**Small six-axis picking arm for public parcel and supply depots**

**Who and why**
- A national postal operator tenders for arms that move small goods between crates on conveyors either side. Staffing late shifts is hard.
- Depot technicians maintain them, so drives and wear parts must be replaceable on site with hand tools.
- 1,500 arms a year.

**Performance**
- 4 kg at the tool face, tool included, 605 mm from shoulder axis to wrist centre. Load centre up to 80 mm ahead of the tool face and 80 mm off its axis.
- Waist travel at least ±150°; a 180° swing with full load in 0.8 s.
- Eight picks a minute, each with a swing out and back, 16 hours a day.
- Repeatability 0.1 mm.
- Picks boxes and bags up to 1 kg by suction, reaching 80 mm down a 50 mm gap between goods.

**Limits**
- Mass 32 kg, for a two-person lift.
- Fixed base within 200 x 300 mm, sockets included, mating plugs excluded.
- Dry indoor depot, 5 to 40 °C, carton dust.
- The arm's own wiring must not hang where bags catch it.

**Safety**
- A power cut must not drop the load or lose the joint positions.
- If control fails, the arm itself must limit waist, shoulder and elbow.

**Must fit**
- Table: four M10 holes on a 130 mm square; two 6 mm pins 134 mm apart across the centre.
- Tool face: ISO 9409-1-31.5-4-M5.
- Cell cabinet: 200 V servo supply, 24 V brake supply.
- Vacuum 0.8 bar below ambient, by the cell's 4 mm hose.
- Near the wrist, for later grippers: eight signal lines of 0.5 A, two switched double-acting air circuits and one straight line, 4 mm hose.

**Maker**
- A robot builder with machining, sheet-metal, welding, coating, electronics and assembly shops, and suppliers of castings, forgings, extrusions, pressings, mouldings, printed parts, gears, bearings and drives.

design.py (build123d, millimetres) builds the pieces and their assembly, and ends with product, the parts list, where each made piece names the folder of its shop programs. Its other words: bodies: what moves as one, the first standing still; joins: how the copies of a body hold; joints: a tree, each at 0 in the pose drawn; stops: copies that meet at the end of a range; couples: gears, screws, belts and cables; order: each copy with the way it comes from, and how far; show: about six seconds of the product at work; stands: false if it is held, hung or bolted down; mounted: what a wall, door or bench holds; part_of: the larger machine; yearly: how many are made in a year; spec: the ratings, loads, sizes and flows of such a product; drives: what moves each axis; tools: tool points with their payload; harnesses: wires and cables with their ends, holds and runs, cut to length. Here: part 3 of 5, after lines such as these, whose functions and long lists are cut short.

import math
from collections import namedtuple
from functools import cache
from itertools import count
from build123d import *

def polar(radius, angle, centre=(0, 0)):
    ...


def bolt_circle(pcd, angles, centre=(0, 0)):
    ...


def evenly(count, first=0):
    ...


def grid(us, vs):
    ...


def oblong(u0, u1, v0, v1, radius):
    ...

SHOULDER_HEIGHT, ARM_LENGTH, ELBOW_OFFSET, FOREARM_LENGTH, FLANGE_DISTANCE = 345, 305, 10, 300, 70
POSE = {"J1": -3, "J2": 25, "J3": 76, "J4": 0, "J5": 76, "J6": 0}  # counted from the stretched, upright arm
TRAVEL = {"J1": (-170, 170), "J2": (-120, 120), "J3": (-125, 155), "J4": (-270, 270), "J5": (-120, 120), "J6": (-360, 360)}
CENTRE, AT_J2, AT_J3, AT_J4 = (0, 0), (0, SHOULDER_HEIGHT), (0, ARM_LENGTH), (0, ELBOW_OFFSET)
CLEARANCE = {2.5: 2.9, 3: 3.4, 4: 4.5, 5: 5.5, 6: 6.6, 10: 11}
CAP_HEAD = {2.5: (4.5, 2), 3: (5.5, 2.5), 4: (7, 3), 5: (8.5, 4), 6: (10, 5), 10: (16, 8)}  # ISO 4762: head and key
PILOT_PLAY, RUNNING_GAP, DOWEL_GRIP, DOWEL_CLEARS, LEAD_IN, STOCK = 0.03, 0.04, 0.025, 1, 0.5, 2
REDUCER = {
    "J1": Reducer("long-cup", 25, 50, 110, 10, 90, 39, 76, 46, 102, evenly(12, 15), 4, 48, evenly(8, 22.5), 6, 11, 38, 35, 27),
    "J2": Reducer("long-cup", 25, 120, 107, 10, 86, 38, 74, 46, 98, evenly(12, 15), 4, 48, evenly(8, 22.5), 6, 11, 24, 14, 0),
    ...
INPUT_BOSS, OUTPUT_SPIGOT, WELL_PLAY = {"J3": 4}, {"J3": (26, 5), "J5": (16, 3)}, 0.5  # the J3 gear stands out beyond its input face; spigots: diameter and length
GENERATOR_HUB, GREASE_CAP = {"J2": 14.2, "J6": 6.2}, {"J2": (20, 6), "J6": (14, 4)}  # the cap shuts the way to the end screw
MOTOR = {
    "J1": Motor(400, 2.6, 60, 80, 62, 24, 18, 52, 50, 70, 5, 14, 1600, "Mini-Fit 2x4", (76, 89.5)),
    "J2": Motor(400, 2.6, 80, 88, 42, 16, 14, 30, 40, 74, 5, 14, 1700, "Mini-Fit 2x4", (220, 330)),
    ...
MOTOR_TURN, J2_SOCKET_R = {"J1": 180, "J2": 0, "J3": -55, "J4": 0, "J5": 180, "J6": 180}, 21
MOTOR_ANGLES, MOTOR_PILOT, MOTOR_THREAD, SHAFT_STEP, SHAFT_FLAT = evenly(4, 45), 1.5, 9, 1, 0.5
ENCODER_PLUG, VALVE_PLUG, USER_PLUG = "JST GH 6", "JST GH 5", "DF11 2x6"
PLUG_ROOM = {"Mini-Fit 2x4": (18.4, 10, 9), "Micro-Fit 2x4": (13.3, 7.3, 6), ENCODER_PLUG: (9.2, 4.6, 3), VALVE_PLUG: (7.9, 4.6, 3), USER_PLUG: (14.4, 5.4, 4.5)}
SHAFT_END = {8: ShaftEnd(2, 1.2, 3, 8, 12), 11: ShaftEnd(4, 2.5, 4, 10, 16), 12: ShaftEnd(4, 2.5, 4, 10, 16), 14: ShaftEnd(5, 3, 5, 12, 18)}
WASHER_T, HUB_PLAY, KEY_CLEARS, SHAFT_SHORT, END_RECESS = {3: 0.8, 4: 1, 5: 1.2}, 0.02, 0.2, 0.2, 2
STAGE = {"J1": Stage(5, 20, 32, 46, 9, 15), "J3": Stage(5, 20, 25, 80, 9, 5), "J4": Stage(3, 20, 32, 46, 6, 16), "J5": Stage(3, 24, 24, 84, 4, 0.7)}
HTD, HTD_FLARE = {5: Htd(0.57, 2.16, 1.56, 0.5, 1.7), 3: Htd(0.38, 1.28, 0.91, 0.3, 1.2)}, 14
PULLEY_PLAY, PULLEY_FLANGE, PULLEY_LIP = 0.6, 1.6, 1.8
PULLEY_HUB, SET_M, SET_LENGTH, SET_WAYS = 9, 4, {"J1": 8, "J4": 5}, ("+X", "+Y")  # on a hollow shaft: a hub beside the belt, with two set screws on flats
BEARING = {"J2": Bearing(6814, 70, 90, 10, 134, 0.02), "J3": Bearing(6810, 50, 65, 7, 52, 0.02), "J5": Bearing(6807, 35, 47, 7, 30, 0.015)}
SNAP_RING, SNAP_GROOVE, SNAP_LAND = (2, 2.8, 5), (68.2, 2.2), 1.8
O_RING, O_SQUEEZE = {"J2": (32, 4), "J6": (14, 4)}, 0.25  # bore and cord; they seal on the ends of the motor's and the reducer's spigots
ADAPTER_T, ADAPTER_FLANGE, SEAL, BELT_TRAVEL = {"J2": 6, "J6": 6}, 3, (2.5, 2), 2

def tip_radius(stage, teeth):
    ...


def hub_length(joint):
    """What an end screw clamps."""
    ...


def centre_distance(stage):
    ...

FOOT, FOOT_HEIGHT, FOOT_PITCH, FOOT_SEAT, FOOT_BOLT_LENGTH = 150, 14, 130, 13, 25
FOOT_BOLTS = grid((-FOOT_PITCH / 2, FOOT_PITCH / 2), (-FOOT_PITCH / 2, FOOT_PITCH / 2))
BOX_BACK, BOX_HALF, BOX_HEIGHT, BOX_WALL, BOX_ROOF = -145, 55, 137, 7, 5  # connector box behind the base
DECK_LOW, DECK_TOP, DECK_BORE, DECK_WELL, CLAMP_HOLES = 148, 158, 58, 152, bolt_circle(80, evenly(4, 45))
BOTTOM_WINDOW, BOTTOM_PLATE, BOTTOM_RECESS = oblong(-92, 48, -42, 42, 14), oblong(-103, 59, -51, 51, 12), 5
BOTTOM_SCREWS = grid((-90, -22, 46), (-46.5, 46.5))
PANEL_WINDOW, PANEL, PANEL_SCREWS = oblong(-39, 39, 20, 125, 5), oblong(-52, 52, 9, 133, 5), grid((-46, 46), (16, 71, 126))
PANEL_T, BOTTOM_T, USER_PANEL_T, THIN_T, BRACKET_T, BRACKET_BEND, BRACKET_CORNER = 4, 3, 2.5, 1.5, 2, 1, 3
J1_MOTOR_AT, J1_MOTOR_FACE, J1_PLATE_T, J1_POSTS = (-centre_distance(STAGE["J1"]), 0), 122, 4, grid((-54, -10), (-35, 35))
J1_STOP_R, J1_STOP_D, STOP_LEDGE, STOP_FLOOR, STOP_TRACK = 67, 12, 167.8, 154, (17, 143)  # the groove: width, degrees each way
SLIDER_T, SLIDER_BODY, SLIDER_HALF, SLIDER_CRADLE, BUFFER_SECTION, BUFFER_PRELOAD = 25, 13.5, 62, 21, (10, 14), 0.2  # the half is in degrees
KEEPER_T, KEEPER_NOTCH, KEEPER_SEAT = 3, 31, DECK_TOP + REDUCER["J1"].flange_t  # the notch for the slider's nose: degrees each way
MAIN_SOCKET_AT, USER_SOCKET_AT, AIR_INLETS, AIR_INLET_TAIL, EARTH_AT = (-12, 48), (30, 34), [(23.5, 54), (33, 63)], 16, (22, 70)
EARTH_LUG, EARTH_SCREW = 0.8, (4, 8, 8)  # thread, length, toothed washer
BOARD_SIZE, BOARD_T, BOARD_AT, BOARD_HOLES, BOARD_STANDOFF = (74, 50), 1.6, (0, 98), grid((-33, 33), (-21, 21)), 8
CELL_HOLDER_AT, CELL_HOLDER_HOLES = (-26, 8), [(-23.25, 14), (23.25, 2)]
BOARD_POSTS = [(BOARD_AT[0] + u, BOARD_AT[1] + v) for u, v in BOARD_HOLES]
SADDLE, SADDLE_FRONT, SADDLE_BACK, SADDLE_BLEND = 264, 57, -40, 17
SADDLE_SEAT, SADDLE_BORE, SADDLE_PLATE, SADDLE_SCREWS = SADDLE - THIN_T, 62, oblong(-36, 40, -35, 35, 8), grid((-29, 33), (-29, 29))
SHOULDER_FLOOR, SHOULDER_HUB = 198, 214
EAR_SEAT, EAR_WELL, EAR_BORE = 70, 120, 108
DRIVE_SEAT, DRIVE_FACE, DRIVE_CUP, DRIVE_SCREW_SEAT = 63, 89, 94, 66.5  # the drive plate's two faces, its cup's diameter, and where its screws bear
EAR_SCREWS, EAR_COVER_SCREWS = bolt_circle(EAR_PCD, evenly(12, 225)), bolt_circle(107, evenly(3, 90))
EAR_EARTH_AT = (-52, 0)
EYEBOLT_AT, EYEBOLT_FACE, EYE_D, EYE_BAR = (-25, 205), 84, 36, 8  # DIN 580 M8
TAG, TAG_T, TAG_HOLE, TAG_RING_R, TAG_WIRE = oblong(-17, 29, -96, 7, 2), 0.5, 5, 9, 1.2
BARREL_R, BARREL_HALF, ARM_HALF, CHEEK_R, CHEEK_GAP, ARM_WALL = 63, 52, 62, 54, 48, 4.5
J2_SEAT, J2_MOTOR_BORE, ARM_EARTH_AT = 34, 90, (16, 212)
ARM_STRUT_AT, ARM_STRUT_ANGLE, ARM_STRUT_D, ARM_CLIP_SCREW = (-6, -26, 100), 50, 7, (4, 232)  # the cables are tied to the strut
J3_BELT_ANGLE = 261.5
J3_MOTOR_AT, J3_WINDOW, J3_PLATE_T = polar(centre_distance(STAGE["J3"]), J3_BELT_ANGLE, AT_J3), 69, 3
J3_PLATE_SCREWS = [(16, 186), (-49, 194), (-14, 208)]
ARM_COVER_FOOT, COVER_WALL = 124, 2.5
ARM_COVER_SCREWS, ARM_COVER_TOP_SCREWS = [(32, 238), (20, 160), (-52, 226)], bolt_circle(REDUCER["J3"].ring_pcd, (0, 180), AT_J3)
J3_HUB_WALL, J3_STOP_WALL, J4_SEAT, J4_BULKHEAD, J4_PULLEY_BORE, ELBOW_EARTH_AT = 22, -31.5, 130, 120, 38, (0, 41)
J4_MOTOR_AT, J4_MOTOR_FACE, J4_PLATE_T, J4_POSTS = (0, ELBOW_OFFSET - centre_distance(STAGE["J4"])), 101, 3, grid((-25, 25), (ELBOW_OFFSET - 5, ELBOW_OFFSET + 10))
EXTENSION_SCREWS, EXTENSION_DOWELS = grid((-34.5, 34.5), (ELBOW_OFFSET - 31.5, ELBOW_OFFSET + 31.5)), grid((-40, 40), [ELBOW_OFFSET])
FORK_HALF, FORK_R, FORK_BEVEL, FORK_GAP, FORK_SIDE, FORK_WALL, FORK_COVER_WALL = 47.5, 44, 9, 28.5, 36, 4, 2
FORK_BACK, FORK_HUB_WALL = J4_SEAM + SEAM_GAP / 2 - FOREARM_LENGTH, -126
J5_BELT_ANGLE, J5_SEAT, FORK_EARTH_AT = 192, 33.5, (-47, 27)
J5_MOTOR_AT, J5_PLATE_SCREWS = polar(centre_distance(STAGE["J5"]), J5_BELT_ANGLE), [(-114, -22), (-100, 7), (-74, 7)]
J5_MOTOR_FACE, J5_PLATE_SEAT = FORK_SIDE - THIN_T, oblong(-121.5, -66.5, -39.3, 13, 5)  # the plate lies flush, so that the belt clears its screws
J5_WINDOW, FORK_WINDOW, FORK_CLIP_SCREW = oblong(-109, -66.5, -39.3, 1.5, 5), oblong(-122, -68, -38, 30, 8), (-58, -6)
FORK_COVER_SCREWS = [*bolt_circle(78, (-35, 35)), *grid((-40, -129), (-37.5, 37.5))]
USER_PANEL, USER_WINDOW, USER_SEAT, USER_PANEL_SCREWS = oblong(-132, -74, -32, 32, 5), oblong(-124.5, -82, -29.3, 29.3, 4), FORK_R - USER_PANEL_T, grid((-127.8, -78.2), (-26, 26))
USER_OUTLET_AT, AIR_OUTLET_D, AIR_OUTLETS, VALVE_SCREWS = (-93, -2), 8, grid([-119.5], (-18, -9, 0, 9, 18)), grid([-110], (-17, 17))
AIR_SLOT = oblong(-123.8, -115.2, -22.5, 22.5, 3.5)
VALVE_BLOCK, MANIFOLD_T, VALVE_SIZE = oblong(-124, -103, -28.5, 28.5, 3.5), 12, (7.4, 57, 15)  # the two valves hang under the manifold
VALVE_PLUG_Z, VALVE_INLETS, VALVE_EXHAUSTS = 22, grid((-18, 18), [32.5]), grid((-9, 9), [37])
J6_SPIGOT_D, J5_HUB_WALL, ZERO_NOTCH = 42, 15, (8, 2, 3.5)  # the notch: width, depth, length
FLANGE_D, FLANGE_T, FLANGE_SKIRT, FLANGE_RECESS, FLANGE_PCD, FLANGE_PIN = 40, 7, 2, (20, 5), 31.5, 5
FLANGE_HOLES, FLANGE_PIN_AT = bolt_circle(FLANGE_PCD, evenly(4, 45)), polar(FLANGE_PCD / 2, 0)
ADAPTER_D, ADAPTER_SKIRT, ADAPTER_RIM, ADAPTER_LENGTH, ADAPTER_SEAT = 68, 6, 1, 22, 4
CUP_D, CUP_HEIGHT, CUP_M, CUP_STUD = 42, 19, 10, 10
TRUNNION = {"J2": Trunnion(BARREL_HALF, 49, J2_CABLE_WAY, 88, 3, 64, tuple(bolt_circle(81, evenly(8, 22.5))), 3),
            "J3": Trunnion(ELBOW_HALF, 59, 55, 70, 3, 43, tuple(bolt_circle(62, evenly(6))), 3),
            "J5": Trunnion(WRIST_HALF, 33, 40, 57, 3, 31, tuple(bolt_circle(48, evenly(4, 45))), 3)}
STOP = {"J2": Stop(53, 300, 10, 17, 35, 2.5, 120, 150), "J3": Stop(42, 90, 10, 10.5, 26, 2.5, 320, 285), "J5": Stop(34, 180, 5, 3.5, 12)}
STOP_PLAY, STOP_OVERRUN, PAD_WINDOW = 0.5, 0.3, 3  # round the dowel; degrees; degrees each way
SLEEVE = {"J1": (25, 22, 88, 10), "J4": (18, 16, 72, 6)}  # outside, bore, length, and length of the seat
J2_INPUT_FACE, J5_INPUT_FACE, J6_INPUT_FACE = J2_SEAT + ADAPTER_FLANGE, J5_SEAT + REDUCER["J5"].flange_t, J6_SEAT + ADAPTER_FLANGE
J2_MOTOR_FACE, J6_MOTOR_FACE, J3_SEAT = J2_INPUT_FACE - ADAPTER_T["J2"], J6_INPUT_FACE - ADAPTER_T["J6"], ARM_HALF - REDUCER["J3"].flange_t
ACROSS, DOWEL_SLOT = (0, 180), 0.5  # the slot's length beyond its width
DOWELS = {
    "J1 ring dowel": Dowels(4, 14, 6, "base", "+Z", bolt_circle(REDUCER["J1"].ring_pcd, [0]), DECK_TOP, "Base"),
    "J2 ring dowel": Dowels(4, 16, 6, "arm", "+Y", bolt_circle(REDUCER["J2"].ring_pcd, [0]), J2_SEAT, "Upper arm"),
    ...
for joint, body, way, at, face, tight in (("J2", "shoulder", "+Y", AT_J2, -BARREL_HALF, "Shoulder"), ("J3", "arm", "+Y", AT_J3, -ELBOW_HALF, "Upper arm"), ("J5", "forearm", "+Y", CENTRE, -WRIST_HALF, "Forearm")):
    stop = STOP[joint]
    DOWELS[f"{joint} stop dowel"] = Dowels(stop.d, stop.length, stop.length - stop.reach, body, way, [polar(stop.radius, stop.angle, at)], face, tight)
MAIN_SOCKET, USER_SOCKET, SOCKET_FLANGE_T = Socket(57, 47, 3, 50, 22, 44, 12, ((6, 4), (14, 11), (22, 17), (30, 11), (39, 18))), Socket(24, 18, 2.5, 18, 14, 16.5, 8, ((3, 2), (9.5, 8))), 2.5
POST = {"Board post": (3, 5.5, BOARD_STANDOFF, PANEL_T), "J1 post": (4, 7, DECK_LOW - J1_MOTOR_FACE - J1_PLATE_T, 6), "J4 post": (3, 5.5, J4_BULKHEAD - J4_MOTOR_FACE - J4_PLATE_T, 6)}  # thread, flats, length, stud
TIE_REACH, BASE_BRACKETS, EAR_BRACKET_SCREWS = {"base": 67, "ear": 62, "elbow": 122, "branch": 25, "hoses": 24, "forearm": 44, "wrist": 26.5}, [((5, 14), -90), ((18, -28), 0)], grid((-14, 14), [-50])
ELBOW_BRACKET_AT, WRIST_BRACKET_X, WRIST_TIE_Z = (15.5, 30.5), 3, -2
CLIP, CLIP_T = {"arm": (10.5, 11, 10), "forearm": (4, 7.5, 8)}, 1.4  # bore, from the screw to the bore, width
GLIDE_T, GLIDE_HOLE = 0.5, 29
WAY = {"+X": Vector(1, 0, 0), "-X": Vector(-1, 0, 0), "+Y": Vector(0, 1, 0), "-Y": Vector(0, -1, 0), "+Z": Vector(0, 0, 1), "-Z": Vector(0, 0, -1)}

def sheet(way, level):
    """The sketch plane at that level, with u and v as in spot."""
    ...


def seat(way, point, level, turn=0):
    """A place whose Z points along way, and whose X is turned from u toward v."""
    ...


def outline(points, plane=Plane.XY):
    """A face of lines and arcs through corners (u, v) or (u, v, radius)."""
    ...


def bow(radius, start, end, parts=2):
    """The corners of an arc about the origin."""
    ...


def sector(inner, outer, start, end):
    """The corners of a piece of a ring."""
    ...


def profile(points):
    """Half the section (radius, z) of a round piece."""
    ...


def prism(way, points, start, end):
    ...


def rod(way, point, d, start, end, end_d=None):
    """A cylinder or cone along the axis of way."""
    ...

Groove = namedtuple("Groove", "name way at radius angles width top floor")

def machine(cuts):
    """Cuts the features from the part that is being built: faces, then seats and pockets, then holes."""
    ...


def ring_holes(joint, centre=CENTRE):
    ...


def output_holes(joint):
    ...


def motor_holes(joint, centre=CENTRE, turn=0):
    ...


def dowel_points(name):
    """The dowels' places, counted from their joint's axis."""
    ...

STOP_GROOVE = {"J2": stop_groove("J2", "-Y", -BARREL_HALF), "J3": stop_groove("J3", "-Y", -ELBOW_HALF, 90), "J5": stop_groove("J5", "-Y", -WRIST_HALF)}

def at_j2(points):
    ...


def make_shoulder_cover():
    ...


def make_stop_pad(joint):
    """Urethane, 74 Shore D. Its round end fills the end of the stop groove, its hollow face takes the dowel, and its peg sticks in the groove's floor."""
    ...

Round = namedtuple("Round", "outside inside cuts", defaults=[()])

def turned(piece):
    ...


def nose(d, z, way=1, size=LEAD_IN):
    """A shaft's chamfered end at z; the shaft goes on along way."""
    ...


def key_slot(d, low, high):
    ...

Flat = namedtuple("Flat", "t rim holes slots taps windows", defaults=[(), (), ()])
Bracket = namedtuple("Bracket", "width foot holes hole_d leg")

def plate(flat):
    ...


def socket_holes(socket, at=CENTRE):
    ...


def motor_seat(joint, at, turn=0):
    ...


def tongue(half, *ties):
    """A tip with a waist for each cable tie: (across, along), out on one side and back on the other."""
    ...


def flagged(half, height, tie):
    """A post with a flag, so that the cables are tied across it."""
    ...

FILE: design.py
BRACKET = {  # holes are (along, across) the foot; the leg is an outline (across, height over the foot's underside)
    "base": Bracket(20, 20, grid((9, 15.5), [0]), CLEARANCE[3], tongue(5, TIE_REACH["base"])),
    "elbow": Bracket(12, 20, grid((9, 15.5), [0]), CLEARANCE[3], tongue(6, TIE_REACH["branch"], TIE_REACH["elbow"])),
    "forearm": Bracket(9, 11.1, [(7.3, 0)], CLEARANCE[4], tongue(4.5, TIE_REACH["hoses"], TIE_REACH["forearm"])),
    "wrist": Bracket(15, 11.5, grid([7.5], (-4, 4)), CLEARANCE[2.5], flagged(7.5, TIE_REACH["wrist"], -WRIST_TIE_Z))}
BASE_BRACKET_SCREWS = [polar(-along, turn, at) for at, turn in BASE_BRACKETS for along, _ in BRACKET["base"].holes]
ELBOW_BRACKET_SCREWS = [(ELBOW_BRACKET_AT[0] + along, ELBOW_BRACKET_AT[1] + across) for along, across in BRACKET["elbow"].holes]
WRIST_BRACKET_SCREWS, J6_MOTOR_SIDE = [(WRIST_BRACKET_X + along, across) for along, across in BRACKET["wrist"].holes], -MOTOR["J6"].frame / 2
SLIDER_SPAN = [J1_STOP_R + s * (STOP_TRACK[0] / 2 - STOP_PLAY) for s in (-1, 1)]
CRADLE_ANGLE = 180 - TRAVEL["J1"][1] - STOP_OVERRUN + math.degrees((SLIDER_CRADLE - J1_STOP_D) / 2 / J1_STOP_R)
SLIDER_CUTS = [Groove("slider's back", "+Z", CENTRE, J1_STOP_R, (180 + s * CRADLE_ANGLE, 180 + s * SLIDER_HALF), SLIDER_CRADLE, SLIDER_T, SLIDER_BODY) for s in (1, -1)]
J4_SLOT = SLEEVE["J4"][0] / 2 + 1.25  # the J4 motor comes off with its plate, past the harness
FLAT = {
    "bottom plate": Flat(BOTTOM_T, BOTTOM_PLATE, [(BOTTOM_SCREWS, CLEARANCE[3])]),
    "connector panel": Flat(PANEL_T, PANEL, [(PANEL_SCREWS, CLEARANCE[4]), ([MAIN_SOCKET_AT], MAIN_SOCKET.tail_d + 0.5), ([USER_SOCKET_AT], USER_SOCKET.tail_d + 0.5), (AIR_INLETS, 8.3)],
                            taps=[(socket_holes(MAIN_SOCKET, MAIN_SOCKET_AT) + BOARD_POSTS, 3), (socket_holes(USER_SOCKET, USER_SOCKET_AT), 2.5), ([EARTH_AT], 4)]),
    "stop slider": Flat(SLIDER_T, sector(*SLIDER_SPAN, 180 - SLIDER_HALF, 180 + SLIDER_HALF), []),
    "stop keeper": Flat(KEEPER_T, bow(DECK_WELL / 2 - 0.3, KEEPER_NOTCH - 180, 180 - KEEPER_NOTCH, 4) + bow(SLIDER_SPAN[0] - 0.7, 180 - KEEPER_NOTCH, 180 + KEEPER_NOTCH),
                        [(ring_holes("J1"), CLEARANCE[4]), ([CENTRE], REDUCER["J1"].body_d + 0.5)]),
    "glide sheet": Flat(GLIDE_T, [(-53, -22, 3), (-25, -37, 8), (18, -37, 8), (36, 0, 25), (18, 37, 8), (-30, 37, 8), (-43, 16, 5), (-53, 14, 3)], [([CENTRE], GLIDE_HOLE)]),  # under the J6 leads
    "saddle plate": Flat(THIN_T, SADDLE_PLATE, [(SADDLE_SCREWS, CLEARANCE[3])]),
    "user panel": Flat(USER_PANEL_T, USER_PANEL, [(USER_PANEL_SCREWS + VALVE_SCREWS, CLEARANCE[3]), ([USER_OUTLET_AT], USER_SOCKET.tail_d + 0.5)],
                       taps=[(socket_holes(USER_SOCKET, USER_OUTLET_AT), 2.5)], windows=[AIR_SLOT]),
    "J1 motor plate": Flat(J1_PLATE_T, [(-82, -41, 10), (16, -41, 3), (16, -15, 3), (-16, -15, 8), (-16, 15, 8), (16, 15, 3), (16, 41, 3), (-82, 41, 10)],
                           motor_seat("J1", J1_MOTOR_AT), [(J1_POSTS, CLEARANCE[4], 0)], [(BASE_BRACKET_SCREWS, 3)]),
    "J3 motor plate": Flat(J3_PLATE_T, [(-55.5, 128.5, 30), (13.5, 128.5, 30), (13.5, 170, 4), (23, 179, 5), (22, 195, 5), (-13, 217, 8), (-55.5, 203, 10)],
                           motor_seat("J3", J3_MOTOR_AT, MOTOR_TURN["J3"]), [(J3_PLATE_SCREWS, CLEARANCE[4], J3_BELT_ANGLE)]),
    "J4 motor plate": Flat(J4_PLATE_T, [(-20, -37.7, 4), (20, -37.7, 4), (20, -6, 3), (31, -1, 3), (31, 17, 3), (36, 23, 3), (36, 36, 3), (J4_SLOT, 36, 3), (J4_SLOT, ELBOW_OFFSET - J4_SLOT, J4_SLOT),
                                        (-J4_SLOT, ELBOW_OFFSET - J4_SLOT, J4_SLOT), (-J4_SLOT, 27, 3), (-31, 27, 3), (-31, -1, 3), (-20, -6, 3)],
                           motor_seat("J4", J4_MOTOR_AT), [(J4_POSTS, CLEARANCE[3], 90)], [(ELBOW_BRACKET_SCREWS, 3)]),
    "J5 motor plate": Flat(THIN_T, [(-119.5, -38, 6), (-68, -38, 5), (-68, 11.5, 5), (-119.5, 11.5, 12)], motor_seat("J5", J5_MOTOR_AT), [(J5_PLATE_SCREWS, CLEARANCE[3], J5_BELT_ANGLE)]),
    "ear bracket": Flat(BRACKET_T, [(18.5, -54, 3), (18.5, -46, 3), (-18.5, -46, 3), (-18.5, -54, 3), (-5, -54, 2), *[(-u, -v, *r) for u, v, *r in tongue(5, TIE_REACH["ear"])], (5, -54, 2)],
                        [(EAR_BRACKET_SCREWS, CLEARANCE[3])]),
    "tag": Flat(TAG_T, TAG, [([CENTRE], TAG_HOLE)])}


def make_plate(name):
    return plate(FLAT[name])


def make_stop_slider():
    """An arc of wear plate, milled down but for a nose, whose hollow flanks take the stop pin."""
    with BuildPart() as slider:
        add(make_plate("stop slider"))
        machine(SLIDER_CUTS)
    return slider.part


def make_bracket(name):
    """An angle: the foot lies along -X, and the cables are tied to the leg's outside, at x = 0."""
    bracket, t = BRACKET[name], BRACKET_T
    half, knee = bracket.width / 2, BRACKET_BEND + t
    with BuildPart() as angle:
        with BuildSketch():
            add(outline([(-knee, -half), (-knee, half), (-bracket.foot, half, BRACKET_CORNER), (-bracket.foot, -half, BRACKET_CORNER)]))
            with Locations(*[(-along, across) for along, across in bracket.holes]):
                Circle(bracket.hole_d / 2, mode=Mode.SUBTRACT)
        extrude(amount=t)
        revolve(outline(oblong(-half, half, 0, t, 0), sheet("+X", -knee)), Axis((-knee, 0, knee), (0, -1, 0)), 90)
        extrude(outline([(-half, knee), (half, knee), *bracket.leg], sheet("+X", -t)), t, dir=(1, 0, 0))
    return angle.part


# ---------------------------------------------------------------- bought units
def bore_out(points, d, low, high):
    add([rod("+Z", p, d, low, high) for p in points], mode=Mode.SUBTRACT)


def dowel_slot(name, low, high):
    (u, v), wide = dowel_points(name)[0], DOWELS[name].d + HUB_PLAY
    with BuildSketch(sheet("+Z", low)) as slot:
        with Locations((u, v)):
            SlotCenterToCenter(DOWEL_SLOT, wide, rotation=math.degrees(math.atan2(v, u)))
    add(Solid.extrude(slot.sketch.face(), (0, 0, high - low)), mode=Mode.SUBTRACT)


def shaft_end(joint, d):
    """A keyed seat with its end thread; the shaft's shoulder is at z = 0."""
    end, length = SHAFT_END[d], hub_length(joint) - SHAFT_SHORT
    keyseat = prism("+Z", oblong(d / 2 - end.depth, d, -end.key / 2, end.key / 2, 0), 0, length)
    return turned(Round([(d, 0), *nose(d, length, -1, 0.3)], [(0, 0), (0, length)])), [keyseat, rod("+Z", CENTRE, end.m, length - end.length, length)]


def make_key(joint):
    end = SHAFT_END[MOTOR[joint].shaft_d]
    with BuildPart() as key:
        Box(end.key, end.key, hub_length(joint) - SHAFT_SHORT, align=(Align.MIN, Align.CENTER, Align.MIN))
    return key.part


def race(reducer):
    """Radius, height and half diagonal of the crossed rollers' track; radius and depth of the flexspline's cup. A cup that is too wide for the track ends short of it."""
    size, pitch_r = (reducer.body_d - reducer.out_d) / 5, round(1.27 * reducer.size, 1)
    r, z = reducer.out_d / 2, reducer.body_t - SEAL[1] - size - 0.5
    return (r, z, size, r - size - 1.5, reducer.length - reducer.out_depth - 1) if r - size - 1.5 > pitch_r else (r, z, size, pitch_r, reducer.flange_t - 3)


def cup_wall(reducer, low, more=0):
    """The flexspline's outside, from its open end up to the track."""
    r, _, _, cup, depth = race(reducer)
    return [(cup + 1 + more, low), (cup + 1 + more, depth + 2 + more), (r + more, depth + 2 + more)] if cup > r else [(r + more, low)]


def make_circular_spline(joint):  # teeth left out
    g, gap, back = REDUCER[joint], RUNNING_GAP, -INPUT_BOSS.get(joint, 0)
    r, z, size, _, _ = race(g)
    hole, pilot = g.hub_d / 2 + gap, MOTOR[joint].pilot_d / 2
    spigot = [(hole, -MOTOR_PILOT), (pilot, -MOTOR_PILOT), (pilot, 0)] if joint in ADAPTER_T else [(hole, back), (g.body_d / 2, back), (g.body_d / 2, 0)] if back else [(hole, 0)]
    with BuildPart() as housing:
        revolve(profile([*spigot, (g.flange_d / 2, 0), (g.flange_d / 2, g.flange_t), (g.body_d / 2, g.flange_t), (g.body_d / 2, g.body_t), (r + SEAL[0], g.body_t), (r + SEAL[0], g.body_t - SEAL[1]),
                         (r + gap, g.body_t - SEAL[1]), (r + gap, z + size - gap), (r + size, z), (r + gap, z - size + gap), *cup_wall(g, back + 1.5, gap)[::-1], (hole, back + 1.5)]), Axis.Z)
        bore_out(ring_holes(joint), CLEARANCE[g.ring_m], 0, g.flange_t)
        dowel_slot(f"{joint} ring dowel", 0, g.flange_t)
    return housing.part


def make_flexspline(joint):  # in one with the output flange
    g, pins = REDUCER[joint], DOWELS[f"{joint} output dowel"]
    r, z, size, cup, depth = race(g)
    size, low, hole = size + RUNNING_GAP, 1.5 + RUNNING_GAP - INPUT_BOSS.get(joint, 0), GREASE_CAP.get(joint, [g.bore])[0] / 2
    with BuildPart() as output:
        revolve(profile([(cup, low), *cup_wall(g, low), (r, z - size), (r - size, z), (r, z + size), (r, g.length - 0.3), (r - 0.3, g.length), (hole, g.length), (hole, depth), (cup, depth)]), Axis.Z)
        if spigot := OUTPUT_SPIGOT.get(joint):
            add(rod("+Z", CENTRE, spigot[0], g.length, g.length + spigot[1]))
            chamfer(output.edges().sort_by(Axis.Z)[-1], 0.3)
        bore_out(output_holes(joint), g.out_m, g.length - g.out_depth, g.length)
        dowel_slot(f"{joint} output dowel", g.length - (pins.length - pins.depth) - DOWEL_CLEARS, g.length)
    return output.part


def input_shoulder(joint):
    """The shoulder of a reducer's solid input shaft, in the reducer's frame."""
    return seat("-Z", CENTRE, -STAGE[joint].gap)


def make_wave_generator(joint):  # drawn round
    g, stage = REDUCER[joint], STAGE.get(joint)
    _, _, _, cup, depth = race(g)
    low, top = 1.5 + RUNNING_GAP - INPUT_BOSS.get(joint, 0), GENERATOR_HUB.get(joint, depth - RUNNING_GAP)
    shoulder = PULLEY_HUB * bool(g.bore) - stage.gap if stage else 0
    with BuildPart() as generator:
        add([rod("+Z", CENTRE, g.hub_d, shoulder, top), rod("+Z", CENTRE, 2 * (cup - RUNNING_GAP), low, low + 0.3 * g.size)])
        if g.bore:
            tip = -stage.gap - stage.width - 2
            add(rod("+Z", CENTRE, g.shaft_d, tip, shoulder))
            bore_out([CENTRE], g.bore, tip, top)
            flat = prism("+Z", oblong(g.shaft_d / 2 - SHAFT_FLAT, g.shaft_d, -g.shaft_d, g.shaft_d, 0), -stage.gap, shoulder)
            add([flat, flat.rotate(Axis.Z, -90)], mode=Mode.SUBTRACT)
        elif stage:
            stub, cuts = shaft_end(joint, g.shaft_d)
            add(input_shoulder(joint) * stub)
            add([input_shoulder(joint) * cut for cut in cuts], mode=Mode.SUBTRACT)
        else:
            add([rod("+Z", CENTRE, g.shaft_d + HUB_PLAY, 0, top), key_slot(g.shaft_d, 0, top)], mode=Mode.SUBTRACT)
    return generator.part


def make_roller_ring(joint):  # the crossed rollers as one ring
    r, z, size, _, _ = race(REDUCER[joint])
    with BuildPart() as rollers:
        revolve(profile([(r - size, z), (r, z - size), (r + size, z), (r, z + size)]), Axis.Z)
    return rollers.part


def make_oil_seal(joint):
    r, top, (wide, high) = REDUCER[joint].out_d / 2, REDUCER[joint].body_t, SEAL
    with BuildPart() as seal:
        revolve(profile([(r, top - 1.4), (r + 0.7, top - 1.5), (r + 1.2, top - 0.7), (r + wide - 0.7, top - 0.7), (r + wide - 0.7, top - high), (r + wide, top - high), (r + wide, top), (r + 0.6, top)]), Axis.Z)
    return seal.part


def motor_frame(motor, low, high):
    with BuildSketch(sheet("+Z", low)) as frame:
        Rectangle(motor.frame, motor.frame)
        Circle(motor.corner_d / 2, mode=Mode.INTERSECT)
    return Solid.extrude(frame.sketch.face(), (0, 0, high - low))


def motor_sockets(joint):
    """The power and brake socket and the encoder's: the part that it lies in, its plug, and its mouth, whose Z points out and whose X runs along the pins."""
    motor, plugs = MOTOR[joint], (MOTOR[joint].plug, ENCODER_PLUG)
    if joint == "J2":
        return [("brake", plug, seat("-Z", polar(J2_SOCKET_R, -angle), -motor.stator - motor.brake, 90 - angle)) for plug, angle in zip(plugs, motor.sockets)]
    parts = ["stator" if back < motor.stator else "brake" if back < motor.stator + motor.brake else "encoder" for back in motor.sockets]
    return [(part, plug, seat("+X", (0, -back), (motor.encoder_d if part == "encoder" else motor.frame) / 2)) for part, plug, back in zip(parts, plugs, motor.sockets)]


def socket_room(plug, place):
    wide, high, deep = PLUG_ROOM[plug]
    return place * prism("+Z", oblong(-wide / 2, wide / 2, -high / 2, high / 2, 0), -deep, 1)


def sink_sockets(joint):
    add([socket_room(plug, place) for _, plug, place in motor_sockets(joint)], mode=Mode.SUBTRACT)


def bracket_threads():
    """The two ends of each tapped hole in the J6 motor's side, in the motor's frame."""
    return [[(depth - J6_MOTOR_SIDE, z, x - J6_MOTOR_FACE) for depth in (0, -5)] for x, z in WRIST_BRACKET_SCREWS]


def make_stator(joint):
    motor = MOTOR[joint]
    with BuildPart() as stator:
        add(motor_frame(motor, -motor.stator, 0))
        add(rod("+Z", CENTRE, motor.pilot_d, 0, MOTOR_PILOT))
        bore_out([CENTRE], motor.shaft_d + 2 * (SHAFT_STEP + RUNNING_GAP), -motor.stator, MOTOR_PILOT)
        bore_out([CENTRE], motor.frame / 2 + 1, 5 - motor.stator - RUNNING_GAP, RUNNING_GAP - 7)
        bore_out(motor_holes(joint), motor.m, -MOTOR_THREAD, 0)
        sink_sockets(joint)
        if joint == "J6":
            add([rod("+X", top[1:], 2.5, top[0], floor[0]) for top, floor in bracket_threads()], mode=Mode.SUBTRACT)
    return stator.part


def motor_discs(motor):
    """Diameter, low and high end of the brake's friction disc and of the encoder's code disc."""
    brake, encoder = -motor.stator - 2, -motor.stator - motor.brake - 8
    return (0.7 * motor.frame, brake - 1.5, brake), (0.7 * motor.encoder_d, encoder - 1, encoder)


def make_rotor(joint):
    motor, shoulder = MOTOR[joint], MOTOR_SHOULDER[joint]
    stub, cuts = shaft_end(joint, motor.shaft_d)
    with BuildPart() as rotor:
        add(rod("+Z", CENTRE, motor.shaft_d + 2 * SHAFT_STEP, motor_discs(motor)[1][1], shoulder))
        add([rod("+Z", CENTRE, *disc) for disc in ((motor.frame / 2, 5 - motor.stator, -7), *motor_discs(motor))])
        with Locations((0, 0, shoulder)):
            add(stub)
            add(cuts, mode=Mode.SUBTRACT)
    return rotor.part

def make_brake(joint):
    motor = MOTOR[joint]
    d, low, high = motor_discs(motor)[0]
    with BuildPart() as brake:
        add(motor_frame(motor, -motor.stator - motor.brake, -motor.stator))
        bore_out([CENTRE], motor.shaft_d + 4 * SHAFT_STEP, -motor.stator - motor.brake, -motor.stator)
        bore_out([CENTRE], d + 0.4, low - 0.15, high + 0.15)
        sink_sockets(joint)
    return brake.part


def make_encoder(joint):
    motor = MOTOR[joint]
    (d, low, _), top = motor_discs(motor)[1], -motor.stator - motor.brake
    with BuildPart() as encoder:
        add(rod("+Z", CENTRE, motor.encoder_d, top - motor.encoder, top))
        fillet(encoder.edges().sort_by(Axis.Z)[0], 2)
        bore_out([CENTRE], d + 1, low - 1, top)
        sink_sockets(joint)
    return encoder.part


def make_belt(joint):  # its back alone
    """The reducer's pulley is at the origin, the motor's along X."""
    stage = STAGE[joint]
    apart, large, small = centre_distance(stage), tip_radius(stage, stage.large), tip_radius(stage, stage.small)
    angle = math.degrees(math.acos((large - small) / apart))
    with BuildPart() as belt:
        with BuildSketch(sheet("+Z", PULLEY_PLAY / 2)):
            for more, mode in ((HTD[stage.pitch].back, Mode.ADD), (0.01, Mode.SUBTRACT)):
                with BuildLine():
                    near = ThreePointArc(*[polar(large + more, a) for a in (angle, 180, -angle)])
                    far = ThreePointArc(*[polar(small + more, a, (apart, 0)) for a in (-angle, 0, angle)])
                    Line(near @ 1, far @ 0)
                    Line(far @ 1, near @ 0)
                make_face(mode=mode)
        extrude(amount=stage.width)
    return belt.part


def bearing_track(bearing, more):
    land, w = bearing.bore + 0.32 * (bearing.d - bearing.bore) + 2 * more, bearing.width
    return [(land, 0), (land, 0.25 * w - more), (land + 0.35 * (bearing.d - bearing.bore), w / 2), (land, 0.75 * w + more), (land, w)]


def make_inner_ring(joint):  # with its balls as a ridge
    bearing = BEARING[joint]
    return turned(Round(bearing_track(bearing, 0), [(bearing.bore, 0), (bearing.bore, bearing.width)]))


def make_outer_ring(joint):
    bearing = BEARING[joint]
    return turned(Round([*nose(bearing.d, 0, 1, 0.3), *nose(bearing.d, bearing.width, -1, 0.3)], bearing_track(bearing, RUNNING_GAP)))


def make_snap_ring():
    (thick, depth, gap), bore = SNAP_RING, SNAP_GROOVE[0]
    with BuildPart() as ring:
        with BuildSketch():
            Circle(bore / 2 + depth)
            Circle(bore / 2, mode=Mode.SUBTRACT)
            Rectangle(bore, gap, align=(Align.MIN, Align.CENTER), mode=Mode.SUBTRACT)
        extrude(amount=thick)
    return ring.part


def make_o_ring(joint):
    bore, cord = O_RING[joint]
    with BuildPart() as ring:
        Torus((bore + cord) / 2, cord / 2)
    return ring.part


@cache
def make_screw(standard, m, length):
    """Cap, button or countersunk head, with its hexagon socket."""
    shank = [(0, -length), (0.38 * m, -length), (m / 2, 0.12 * m - length)]
    if standard == "ISO4762":
        r, top, key = CAP_HEAD[m][0] / 2, m, CAP_HEAD[m][1]
        head = [(m / 2, 0), (r, 0), (r, 0.9 * m), (r - 0.1 * m, m)]
    elif standard == "ISO7380":
        top, key = 0.55 * m, m / 2 + 0.5
        head = [(m / 2, 0), (0.95 * m, 0), (0.95 * m, 0.08 * m), (0.75 * m, 0.36 * m), (0.42 * m, top)]
    else:
        top, key = 0, m / 2 + 0.5
        head = [(m / 2, -0.61 * m), (1.11 * m, 0)]
    with BuildPart() as screw:
        revolve(profile([*shank, *head, (0, top)]), Axis.Z)
        with BuildSketch(sheet("+Z", top)):
            RegularPolygon(key / 2, 6, major_radius=False)
        extrude(amount=-0.42 * m, mode=Mode.SUBTRACT)
    return screw.part


@cache
def make_washer_screw(m, length, washer):
    """A button head screw with a captive washer, whose underside is at z = 0."""
    with BuildPart() as screw:
        add(rod("+Z", CENTRE, washer, 0, WASHER_T[m]))
        add(Pos(0, 0, WASHER_T[m]) * make_screw("ISO7380", m, length))
    return screw.part


@cache
def make_dowel(d, length):
    return turned(Round([*nose(d, 0, 1, d / 10), *nose(d, length, -1, d / 10)], [(0, 0), (0, length)]))


def hexagon(across, low, high):
    return prism("+Z", bolt_circle(across / math.cos(math.radians(30)), evenly(6)), low, high)


def make_earth_nut():
    """ISO 10511 M4."""
    with BuildPart() as nut:
        add([hexagon(7, 0, 3.2), rod("+Z", CENTRE, 6.6, 3.2, 5, 5.6)])
        bore_out([CENTRE], 4, 0, 5)
    return nut.part


@cache
def make_post(name):
    m, flats, length, stud = POST[name]
    with BuildPart() as post:
        add(hexagon(flats, 0, length))
        add(rod("+Z", CENTRE, m, -stud, 0))
        bore_out([CENTRE], m, length - 2 * m, length)
    return post.part


def make_battery_board():
    return plate(Flat(BOARD_T, oblong(-BOARD_SIZE[0] / 2, BOARD_SIZE[0] / 2, -BOARD_SIZE[1] / 2, BOARD_SIZE[1] / 2, 0), [(BOARD_HOLES, 3.2), (CELL_HOLDER_HOLES, 2.64)]))


def make_buffer():
    """A length of urethane bar, bent along the outer wall of the groove and trimmed to its end; it has room to bulge inward."""
    (wide, high), wall = BUFFER_SECTION, J1_STOP_R + STOP_TRACK[0] / 2
    with BuildPart() as bar:
        with BuildSketch():
            SlotArc(Edge.make_three_point_arc(*[polar(J1_STOP_R, a) for a in (180 - STOP_TRACK[1], 90, 180)]), STOP_TRACK[0])
            add(outline(sector(wall - wide, wall + 1, 0, 180 - SLIDER_HALF + math.degrees(BUFFER_PRELOAD / J1_STOP_R))), mode=Mode.INTERSECT)
        extrude(amount=high / 2, both=True)
    return bar.part


def make_cap(bore, length):
    d = bore + 0.7
    return turned(Round([*nose(d, 0), *nose(d, length, -1)], [(d - 3, 0), (d - 3, length - 1.5), (0, length - 1.5), (0, length)]))


def make_socket(socket):
    """A round receptacle with a square flange; its contacts end behind the panel."""
    with BuildPart() as receptacle:
        add(plate(Flat(SOCKET_FLANGE_T, oblong(*(-socket.flange / 2, socket.flange / 2) * 2, 2.5), [(socket_holes(socket), CLEARANCE[socket.m])])))
        r, tail = socket.shell_d / 2, socket.tail_d / 2
        revolve(profile([(0, -socket.tail), (tail, -socket.tail), (tail, 1), (r - 1, 1), (r - 1, 0.45 * socket.shell), (r, 0.45 * socket.shell), (r, socket.shell, 0.8), (r - 2, socket.shell),
                         (r - 2, socket.shell - 2), (0, socket.shell - 2)]), Axis.Z)
        bore_out([p for pcd, count in socket.contacts for p in bolt_circle(pcd, evenly(count))], 1.4, socket.shell - 6, socket.shell)
        if socket == USER_SOCKET:
            add(socket_room(USER_PLUG, seat("-Z", CENTRE, -socket.tail, 90)), mode=Mode.SUBTRACT)
    return receptacle.part


def make_air_inlet():
    """A bulkhead push-in union for 4 mm hose."""
    with BuildPart() as union:
        add([rod("+Z", CENTRE, 8, -AIR_INLET_TAIL, 10), hexagon(10, 0, 4)])
        bore_out([CENTRE], 2.5, -AIR_INLET_TAIL, 10)
        bore_out([CENTRE], 4, 2, 10)
    return union.part


def make_air_inlet_nut():
    with BuildPart() as nut:
        add(hexagon(10, 0, 3))
        bore_out([CENTRE], 8, 0, 3)
    return nut.part


def make_valve_block():  # the spools are left out, and their passages drawn for one position
    """Two double-solenoid valves under a manifold, whose five push-in outlets stand through the user panel. One inlet feeds the valves, the other the last outlet."""
    (wide, long, high), face, row, gallery = VALVE_SIZE, VALVE_BLOCK[1][0], AIR_OUTLETS[0][0], VALVE_INLETS[0][1] - USER_SEAT
    with BuildPart() as block:
        extrude(outline(VALVE_BLOCK), -MANIFOLD_T, dir=(0, 0, 1))
        add([prism("+Z", oblong(x - wide, x, -long / 2, long / 2, 3.5), -MANIFOLD_T - high, -MANIFOLD_T) for x in (face, face - wide - 0.6)])
        add([rod("+Z", p, AIR_OUTLET_D, 0, USER_PANEL_T + 2.5) for p in AIR_OUTLETS])
        bore_out(AIR_OUTLETS, 4, -6, USER_PANEL_T + 2.5)
        bore_out(VALVE_SCREWS, 3, -6, 0)
        bore_out(AIR_OUTLETS[::2], 3, gallery - 1.5, -5)
        add([rod("+X", (y, z - USER_SEAT), 2.5, face, row) for y, z in VALVE_INLETS + VALVE_EXHAUSTS], mode=Mode.SUBTRACT)
        add(rod("+Y", (row, gallery), 2, AIR_OUTLETS[0][1], AIR_OUTLETS[2][1]), mode=Mode.SUBTRACT)
        add(socket_room(VALVE_PLUG, seat("+X", (0, VALVE_PLUG_Z - USER_SEAT), face)), mode=Mode.SUBTRACT)
    return block.part


def make_clip(name):
    """A P-clip: the screw is at the origin, and the loop runs along Y."""
    d, reach, wide = CLIP[name]
    with BuildPart() as clip:
        add(rod("+Y", (reach, d / 2 + CLIP_T / 2), d + CLIP_T, -wide / 2, wide / 2))
        extrude(outline([(reach - 1, -wide / 2), (reach - 1, wide / 2), (-wide / 2, wide / 2, 3), (-wide / 2, -wide / 2, 3)]), CLIP_T, dir=(0, 0, 1))
        add(rod("+Y", (reach, d / 2 + CLIP_T / 2), d, -wide, wide), mode=Mode.SUBTRACT)
        bore_out([CENTRE], CLEARANCE[3], 0, CLIP_T)
    return clip.part


def make_eyebolt():
    """DIN 580 M8."""
    with BuildPart() as eyebolt:
        revolve(profile([(0, -13), (4, -13), (4, 0), (10, 0), (10, 3), (6, 6), (0, 6)]), Axis.Z)
        with Locations((0, 0, EYE_D / 2)):
            Torus((EYE_D - EYE_BAR) / 2, EYE_BAR / 2, rotation=(0, 90, 0))
    return eyebolt.part


def make_tag_ring():
    with BuildPart() as ring:
        Torus(TAG_RING_R, TAG_WIRE / 2)
    return ring.part


def make_vacuum_fitting():
    with BuildPart() as fitting:
        add([rod("+Z", CENTRE, 5, -4, 0), hexagon(8, 0, 5), rod("+Z", CENTRE, 7.5, 5, 12)])
        bore_out([CENTRE], 2.5, -4, 12)
        bore_out([CENTRE], 4, 3, 12)
    return fitting.part


def make_suction_cup():
    r = CUP_D / 2
    with BuildPart() as cup:
        revolve(profile([(2.5, -CUP_STUD), (CUP_M / 2, -CUP_STUD), (CUP_M / 2, 0), (11, 0), (11, 2), (17.5, 6, 1.5), (11, 10.5, 1), (r, CUP_HEIGHT - 2), (r, CUP_HEIGHT), (r - 1.5, CUP_HEIGHT),
                         (8, 10.5), (13.5, 6), (9, 3.5), (2.5, 3.5)]), Axis.Z)
    return cup.part


# ---------------------------------------------------------------- places
BASE = Pos(0, 0, FOOT_BOLT_LENGTH - FOOT_SEAT) * Rot(0, 0, -90)  # the foot bolts reach down into the table that carries it
SHOULDER = BASE * Rot(0, 0, POSE["J1"])
ARM = SHOULDER * Pos(0, 0, SHOULDER_HEIGHT) * Rot(0, POSE["J2"], 0)
ELBOW = ARM * Pos(0, 0, ARM_LENGTH) * Rot(0, POSE["J3"] - 90, 0)
FOREARM = ELBOW * Pos(FOREARM_LENGTH, 0, ELBOW_OFFSET) * Rot(POSE["J4"], 0, 0)
WRIST = FOREARM * Rot(0, POSE["J5"], 0)
TOOL = WRIST * Pos(FLANGE_DISTANCE, 0, 0) * Rot(0, 90, 0) * Rot(0, 0, POSE["J6"])
FRAME = {"base": BASE, "shoulder": SHOULDER, "arm": ARM, "elbow": ELBOW, "forearm": FOREARM, "wrist": WRIST, "tool": TOOL}

GEAR_AT = {"J1": BASE * seat("+Z", CENTRE, DECK_TOP), "J2": ARM * seat("+Y", CENTRE, J2_INPUT_FACE), "J3": ARM * seat("-Y", AT_J3, ARM_HALF),
           "J4": ELBOW * seat("+X", AT_J4, J4_SEAT), "J5": FOREARM * seat("-Y", CENTRE, J5_INPUT_FACE), "J6": WRIST * seat("+X", CENTRE, J6_INPUT_FACE)}
OUTPUT_AT = {"J1": SHOULDER * seat("+Z", CENTRE, DECK_TOP), "J2": SHOULDER * seat("+Y", AT_J2, J2_INPUT_FACE), "J3": ELBOW * seat("-Y", CENTRE, ARM_HALF),
             "J4": FOREARM * seat("+X", CENTRE, J4_SEAT - FOREARM_LENGTH), "J5": WRIST * seat("-Y", CENTRE, J5_INPUT_FACE), "J6": TOOL * Pos(0, 0, J6_INPUT_FACE - FLANGE_DISTANCE)}
MOTOR_AT = {joint: frame * seat(way, at, face, MOTOR_TURN[joint]) for joint, frame, way, at, face in (
    ("J1", BASE, "+Z", J1_MOTOR_AT, J1_MOTOR_FACE), ("J2", ARM, "+Y", CENTRE, J2_MOTOR_FACE), ("J3", ARM, "+Y", J3_MOTOR_AT, ARM_HALF),
    ("J4", ELBOW, "+X", J4_MOTOR_AT, J4_MOTOR_FACE), ("J5", FOREARM, "+Y", J5_MOTOR_AT, J5_MOTOR_FACE), ("J6", WRIST, "+X", CENTRE, J6_MOTOR_FACE))}


def stage_places(frame, way, face, axis, motor_at, joint):
    """The reducer's pulley, the motor's pulley and the belt; the motor pulley's flange lies toward the motor, the other one across the belt."""
    stage, back = STAGE[joint], "+-"[way[0] == "+"] + way[1]
    near, far = (face + sum(WAY[way]) * (stage.gap + more) for more in (0, stage.width + PULLEY_PLAY))
    angle = math.degrees(math.atan2(motor_at[1] - axis[1], motor_at[0] - axis[0]))
    (large_way, large), (small_way, small) = [(way, near), (back, far)][::1 if REDUCER[joint].bore else -1]
    return frame * seat(large_way, axis, large), frame * seat(small_way, motor_at, small, MOTOR_TURN[joint]), frame * seat(way, axis, near, angle)


STAGE_AT = {"J1": stage_places(BASE, "-Z", DECK_TOP, CENTRE, J1_MOTOR_AT, "J1"), "J3": stage_places(ARM, "+Y", ARM_HALF, AT_J3, J3_MOTOR_AT, "J3"),
            "J4": stage_places(ELBOW, "-X", J4_SEAT, AT_J4, J4_MOTOR_AT, "J4"), "J5": stage_places(FOREARM, "+Y", J5_INPUT_FACE, CENTRE, J5_MOTOR_AT, "J5")}
MOTOR_SHOULDER = ADAPTER_T | {joint: round((MOTOR_AT[joint].inverse() * places[1]).position.Z - PULLEY_FLANGE, 2) for joint, places in STAGE_AT.items()}
O_RING_AT = {joint: MOTOR_PILOT + (1 - O_SQUEEZE) * cord / 2 for joint, (_, cord) in O_RING.items()}
CLIP_AT = {"arm": ARM * seat("-Y", ARM_CLIP_SCREW, -ARM_HALF, 180), "forearm": FOREARM * seat("-Y", FORK_CLIP_SCREW, -FORK_SIDE, 90)}
PANEL_FACE, USER_FACE, EYE_Y = BOX_BACK - PANEL_T, USER_SEAT + USER_PANEL_T, EYEBOLT_FACE + EYE_D / 2
TAG_RING_Z = EYEBOLT_AT[1] - EYE_D / 2 + EYE_BAR + TAG_WIRE / 2 - TAG_RING_R
TAG_Z = TAG_RING_Z - TAG_RING_R + TAG_WIRE / 2 - TAG_HOLE / 2
# Each link has an earth lug of its own on a bare face: the piece, the way the screw faces, its place and level, and the way the wire leaves.
EARTH = {"shoulder": ("Shoulder", "-Y", at_j2([EAR_EARTH_AT])[0], -EAR_SEAT, (0.6, 0, -0.8)), "arm": ("Upper arm", "-Y", ARM_EARTH_AT, -ARM_HALF, "-Z"),
         "elbow": ("Elbow extension", "-X", ELBOW_EARTH_AT, J4_BULKHEAD, "+Y"), "forearm": ("Forearm", "-Y", FORK_EARTH_AT, -FORK_SIDE, "-X")}


def earth_screws():
    return [FRAME[link] * seat(way, at, level) * Pos(0, 0, EARTH_LUG) * make_washer_screw(*EARTH_SCREW) for link, (_, way, at, level, _) in EARTH.items()]


def set_screws(joint):
    with BuildPart() as screw:
        add(rod("+Z", CENTRE, SET_M, -SET_LENGTH[joint], 0))
        chamfer(screw.edges().sort_by(Axis.Z)[0], 0.4)
        add(hexagon(SET_M / 2, -1.5, 0), mode=Mode.SUBTRACT)
    return [STAGE_AT[joint][0] * seat(way, (0, -PULLEY_HUB / 2), REDUCER[joint].shaft_d / 2 - SHAFT_FLAT + SET_LENGTH[joint]) * screw.part for way in SET_WAYS]


def keyed_shafts(joint):
    """Shoulder and diameter of the motor's shaft, and of the reducer's if that is solid."""
    motor = [(MOTOR_AT[joint] * Pos(0, 0, MOTOR_SHOULDER[joint]), MOTOR[joint].shaft_d)]
    return motor + [(GEAR_AT[joint] * input_shoulder(joint), REDUCER[joint].shaft_d)] if joint in STAGE and not REDUCER[joint].bore else motor


def keys(joint):
    key = make_key(joint)
    return [place * Pos(d / 2 - SHAFT_END[d].depth, 0, 0) * key for place, d in keyed_shafts(joint)]


def end_screws(joint):
    return [place * Pos(0, 0, hub_length(joint)) * make_washer_screw(*SHAFT_END[d][2:]) for place, d in keyed_shafts(joint)]


def dowels(name):
    row = DOWELS[name]
    return [FRAME[row.body] * seat(row.way, point, row.level) * Pos(0, 0, -row.depth) * make_dowel(row.d, row.length) for point in row.points]


def stop_pads(joint, frame):
    groove, pad = STOP_GROOVE[joint], make_stop_pad(joint)
    lean = 90 + math.degrees(STOP[joint].pad / groove.radius) / 2
    return [frame * seat(groove.way, polar(groove.radius, angle), groove.floor, angle + s * lean) * pad for angle, s in zip(groove.angles, (1, -1))]


# The heads bear at level, and face along way, in the frame of body.
# Screws and set screws go in with medium thread locker; those of the moulded covers and the earth screws have a locking patch.
Screws = namedtuple("Screws", "standard m length body way points level")
CAP, BUTTON, SUNK = "ISO4762", "ISO7380", "ISO10642"
J4_BRACKET_HOLE = output_holes("J4")[1]
SCREWS = {
    "Foot bolt": Screws(CAP, 10, FOOT_BOLT_LENGTH, "base", "+Z", FOOT_BOLTS, FOOT_SEAT),
    "Bottom plate screw": Screws(BUTTON, 3, 8, "base", "-Z", BOTTOM_SCREWS, BOTTOM_RECESS - BOTTOM_T),
    "Base bracket screw": Screws(CAP, 3, 5, "base", "-Z", BASE_BRACKET_SCREWS, J1_MOTOR_FACE - BRACKET_T),
    "Panel screw": Screws(BUTTON, 4, 10, "base", "-X", PANEL_SCREWS, PANEL_FACE),
    "Main socket screw": Screws(CAP, 3, 6, "base", "-X", socket_holes(MAIN_SOCKET, MAIN_SOCKET_AT), PANEL_FACE - SOCKET_FLANGE_T),
    "User inlet screw": Screws(CAP, 2.5, 6, "base", "-X", socket_holes(USER_SOCKET, USER_SOCKET_AT), PANEL_FACE - SOCKET_FLANGE_T),
    "Earth screw": Screws(BUTTON, 4, 12, "base", "-X", [EARTH_AT], PANEL_FACE),
    "Board screw": Screws(CAP, 3, 6, "base", "+X", BOARD_POSTS, BOX_BACK + BOARD_STANDOFF + BOARD_T),
    "J1 ring screw": Screws(CAP, 4, 25, "base", "+Z", ring_holes("J1"), KEEPER_SEAT + KEEPER_T),
    "J1 motor screw": Screws(CAP, 5, 12, "base", "+Z", motor_holes("J1", J1_MOTOR_AT), J1_MOTOR_FACE + J1_PLATE_T),
    "J1 plate screw": Screws(CAP, 4, 10, "base", "-Z", J1_POSTS, J1_MOTOR_FACE),
    "J1 output screw": Screws(CAP, 6, 20, "shoulder", "+Z", output_holes("J1"), SHOULDER_HUB),
    "Saddle screw": Screws(BUTTON, 3, 6, "shoulder", "+Z", SADDLE_SCREWS, SADDLE),
    "Drive plate screw": Screws(CAP, 3, 12, "shoulder", "+Y", at_j2(EAR_SCREWS), DRIVE_SCREW_SEAT),
    "J2 output screw": Screws(SUNK, 6, 16, "shoulder", "+Y", at_j2(output_holes("J2")), DRIVE_FACE),
    "Ear bracket screw": Screws(BUTTON, 3, 8, "shoulder", "-Y", at_j2(EAR_BRACKET_SCREWS), -EAR_SEAT - BRACKET_T),
    "J2 trunnion screw": Screws(CAP, 3, 8, "arm", "-Y", TRUNNION["J2"].screws, -TRUNNION["J2"].seat - TRUNNION["J2"].flange_t),
    "J2 ring screw": Screws(CAP, 4, 20, "arm", "+Y", ring_holes("J2"), J2_INPUT_FACE + REDUCER["J2"].flange_t),
    "J2 motor screw": Screws(SUNK, 5, 12, "arm", "+Y", motor_holes("J2"), J2_INPUT_FACE),
    "J3 ring screw": Screws(CAP, 3, 12, "arm", "+Y", [p for p in ring_holes("J3", AT_J3) if p not in ARM_COVER_TOP_SCREWS], ARM_HALF),
    "J3 motor screw": Screws(BUTTON, 4, 10, "arm", "+Y", motor_holes("J3", J3_MOTOR_AT, MOTOR_TURN["J3"]), ARM_HALF + J3_PLATE_T),
    "J3 plate screw": Screws(BUTTON, 4, 10, "arm", "+Y", J3_PLATE_SCREWS, ARM_HALF + J3_PLATE_T),
    "J3 trunnion screw": Screws(SUNK, 3, 12, "arm", "-Y", [(u, v + ARM_LENGTH) for u, v in TRUNNION["J3"].screws], -TRUNNION["J3"].seat - TRUNNION["J3"].flange_t),
    "Arm clip screw": Screws(CAP, 3, 6, "arm", "-Y", [ARM_CLIP_SCREW], -ARM_HALF - CLIP_T),
    "J3 output screw": Screws(CAP, 4, 14, "elbow", "-Y", output_holes("J3"), J3_HUB_WALL),
    "Extension screw": Screws(CAP, 4, 45, "elbow", "+X", EXTENSION_SCREWS, J4_SEAT),
    "J4 ring screw": Screws(CAP, 4, 14, "elbow", "+X", ring_holes("J4", AT_J4), J4_SEAT + REDUCER["J4"].flange_t),
    "J4 motor screw": Screws(CAP, 3, 8, "elbow", "+X", motor_holes("J4", J4_MOTOR_AT), J4_MOTOR_FACE + J4_PLATE_T),
    "J4 plate screw": Screws(CAP, 3, 8, "elbow", "-X", J4_POSTS, J4_MOTOR_FACE),
    "Elbow bracket screw": Screws(CAP, 3, 5, "elbow", "-X", ELBOW_BRACKET_SCREWS, J4_MOTOR_FACE - BRACKET_T),
    "J4 output screw": Screws(CAP, 4, 14, "forearm", "+X", [p for p in output_holes("J4") if p != J4_BRACKET_HOLE], FORK_HUB_WALL),
    "Forearm bracket screw": Screws(CAP, 4, 16, "forearm", "+X", [J4_BRACKET_HOLE], FORK_HUB_WALL + BRACKET_T),
    "J5 ring screw": Screws(BUTTON, 3, 8, "forearm", "+Y", ring_holes("J5"), J5_INPUT_FACE),
    "J5 motor screw": Screws(BUTTON, 3, 6, "forearm", "+Y", motor_holes("J5", J5_MOTOR_AT), FORK_SIDE),
    "J5 plate screw": Screws(BUTTON, 3, 6, "forearm", "+Y", J5_PLATE_SCREWS, FORK_SIDE),
    "J5 trunnion screw": Screws(SUNK, 3, 8, "forearm", "-Y", TRUNNION["J5"].screws, -TRUNNION["J5"].seat - TRUNNION["J5"].flange_t),
    "Forearm clip screw": Screws(BUTTON, 3, 6, "forearm", "-Y", [FORK_CLIP_SCREW], -FORK_SIDE - CLIP_T),
    "User panel screw": Screws(BUTTON, 3, 8, "forearm", "+Z", USER_PANEL_SCREWS, USER_FACE),
    "Valve screw": Screws(BUTTON, 3, 8, "forearm", "+Z", VALVE_SCREWS, USER_FACE),
    "User outlet screw": Screws(CAP, 2.5, 5, "forearm", "+Z", socket_holes(USER_SOCKET, USER_OUTLET_AT), USER_FACE + SOCKET_FLANGE_T),
    "J5 output screw": Screws(SUNK, 3, 8, "wrist", "-Y", output_holes("J5"), J5_HUB_WALL),
    "Wrist bracket screw": Screws(CAP, 2.5, 6, "wrist", "-Y", WRIST_BRACKET_SCREWS, J6_MOTOR_SIDE - BRACKET_T),
    "J6 ring screw": Screws(CAP, 3, 25, "wrist", "+X", ring_holes("J6"), J6_INPUT_FACE + REDUCER["J6"].flange_t),
    "J6 motor screw": Screws(SUNK, 3, 12, "wrist", "+X", motor_holes("J6"), J6_INPUT_FACE),
    "J6 output screw": Screws(CAP, 3, 8, "tool", "+Z", output_holes("J6"), -FLANGE_T / 2),
    "Tool screw": Screws(CAP, 5, 10, "tool", "+Z", FLANGE_HOLES, ADAPTER_SEAT)}
for hand, way, s in (("Left", "+Y", 1), ("Right", "-Y", -1)):
    SCREWS |= {f"{hand} shoulder cover screw": Screws(CAP, 3, 6 if s > 0 else 8, "shoulder", way, at_j2(EAR_COVER_SCREWS), s * (EAR_SEAT + COVER_WALL)),
               f"{hand} arm cover screw": Screws(CAP, 3, 8, "arm", way, ARM_COVER_SCREWS, s * (ARM_HALF + COVER_WALL)),
               f"{hand} upper cover screw": Screws(CAP, 3, 16 if s > 0 else 8, "arm", way, ARM_COVER_TOP_SCREWS, s * (ARM_HALF + COVER_WALL)),
               f"{hand} forearm cover screw": Screws(CAP, 2.5, 8, "forearm", way, FORK_COVER_SCREWS, s * (FORK_SIDE + FORK_COVER_WALL))}


def screws(name):
    row = SCREWS[name]
    return [FRAME[row.body] * seat(row.way, point, row.level) * make_screw(row.standard, row.m, row.length) for point in row.points]


if __name__ == "__main__":
    shoulder_lid, user_socket, eyebolt, tag_ring, tag = make_shoulder_cover(), make_socket(USER_SOCKET), make_eyebolt(), make_tag_ring(), make_plate("tag")
    buffer, air_inlet, air_inlet_nut, base_bracket = make_buffer(), make_air_inlet(), make_air_inlet_nut(), make_bracket("base")
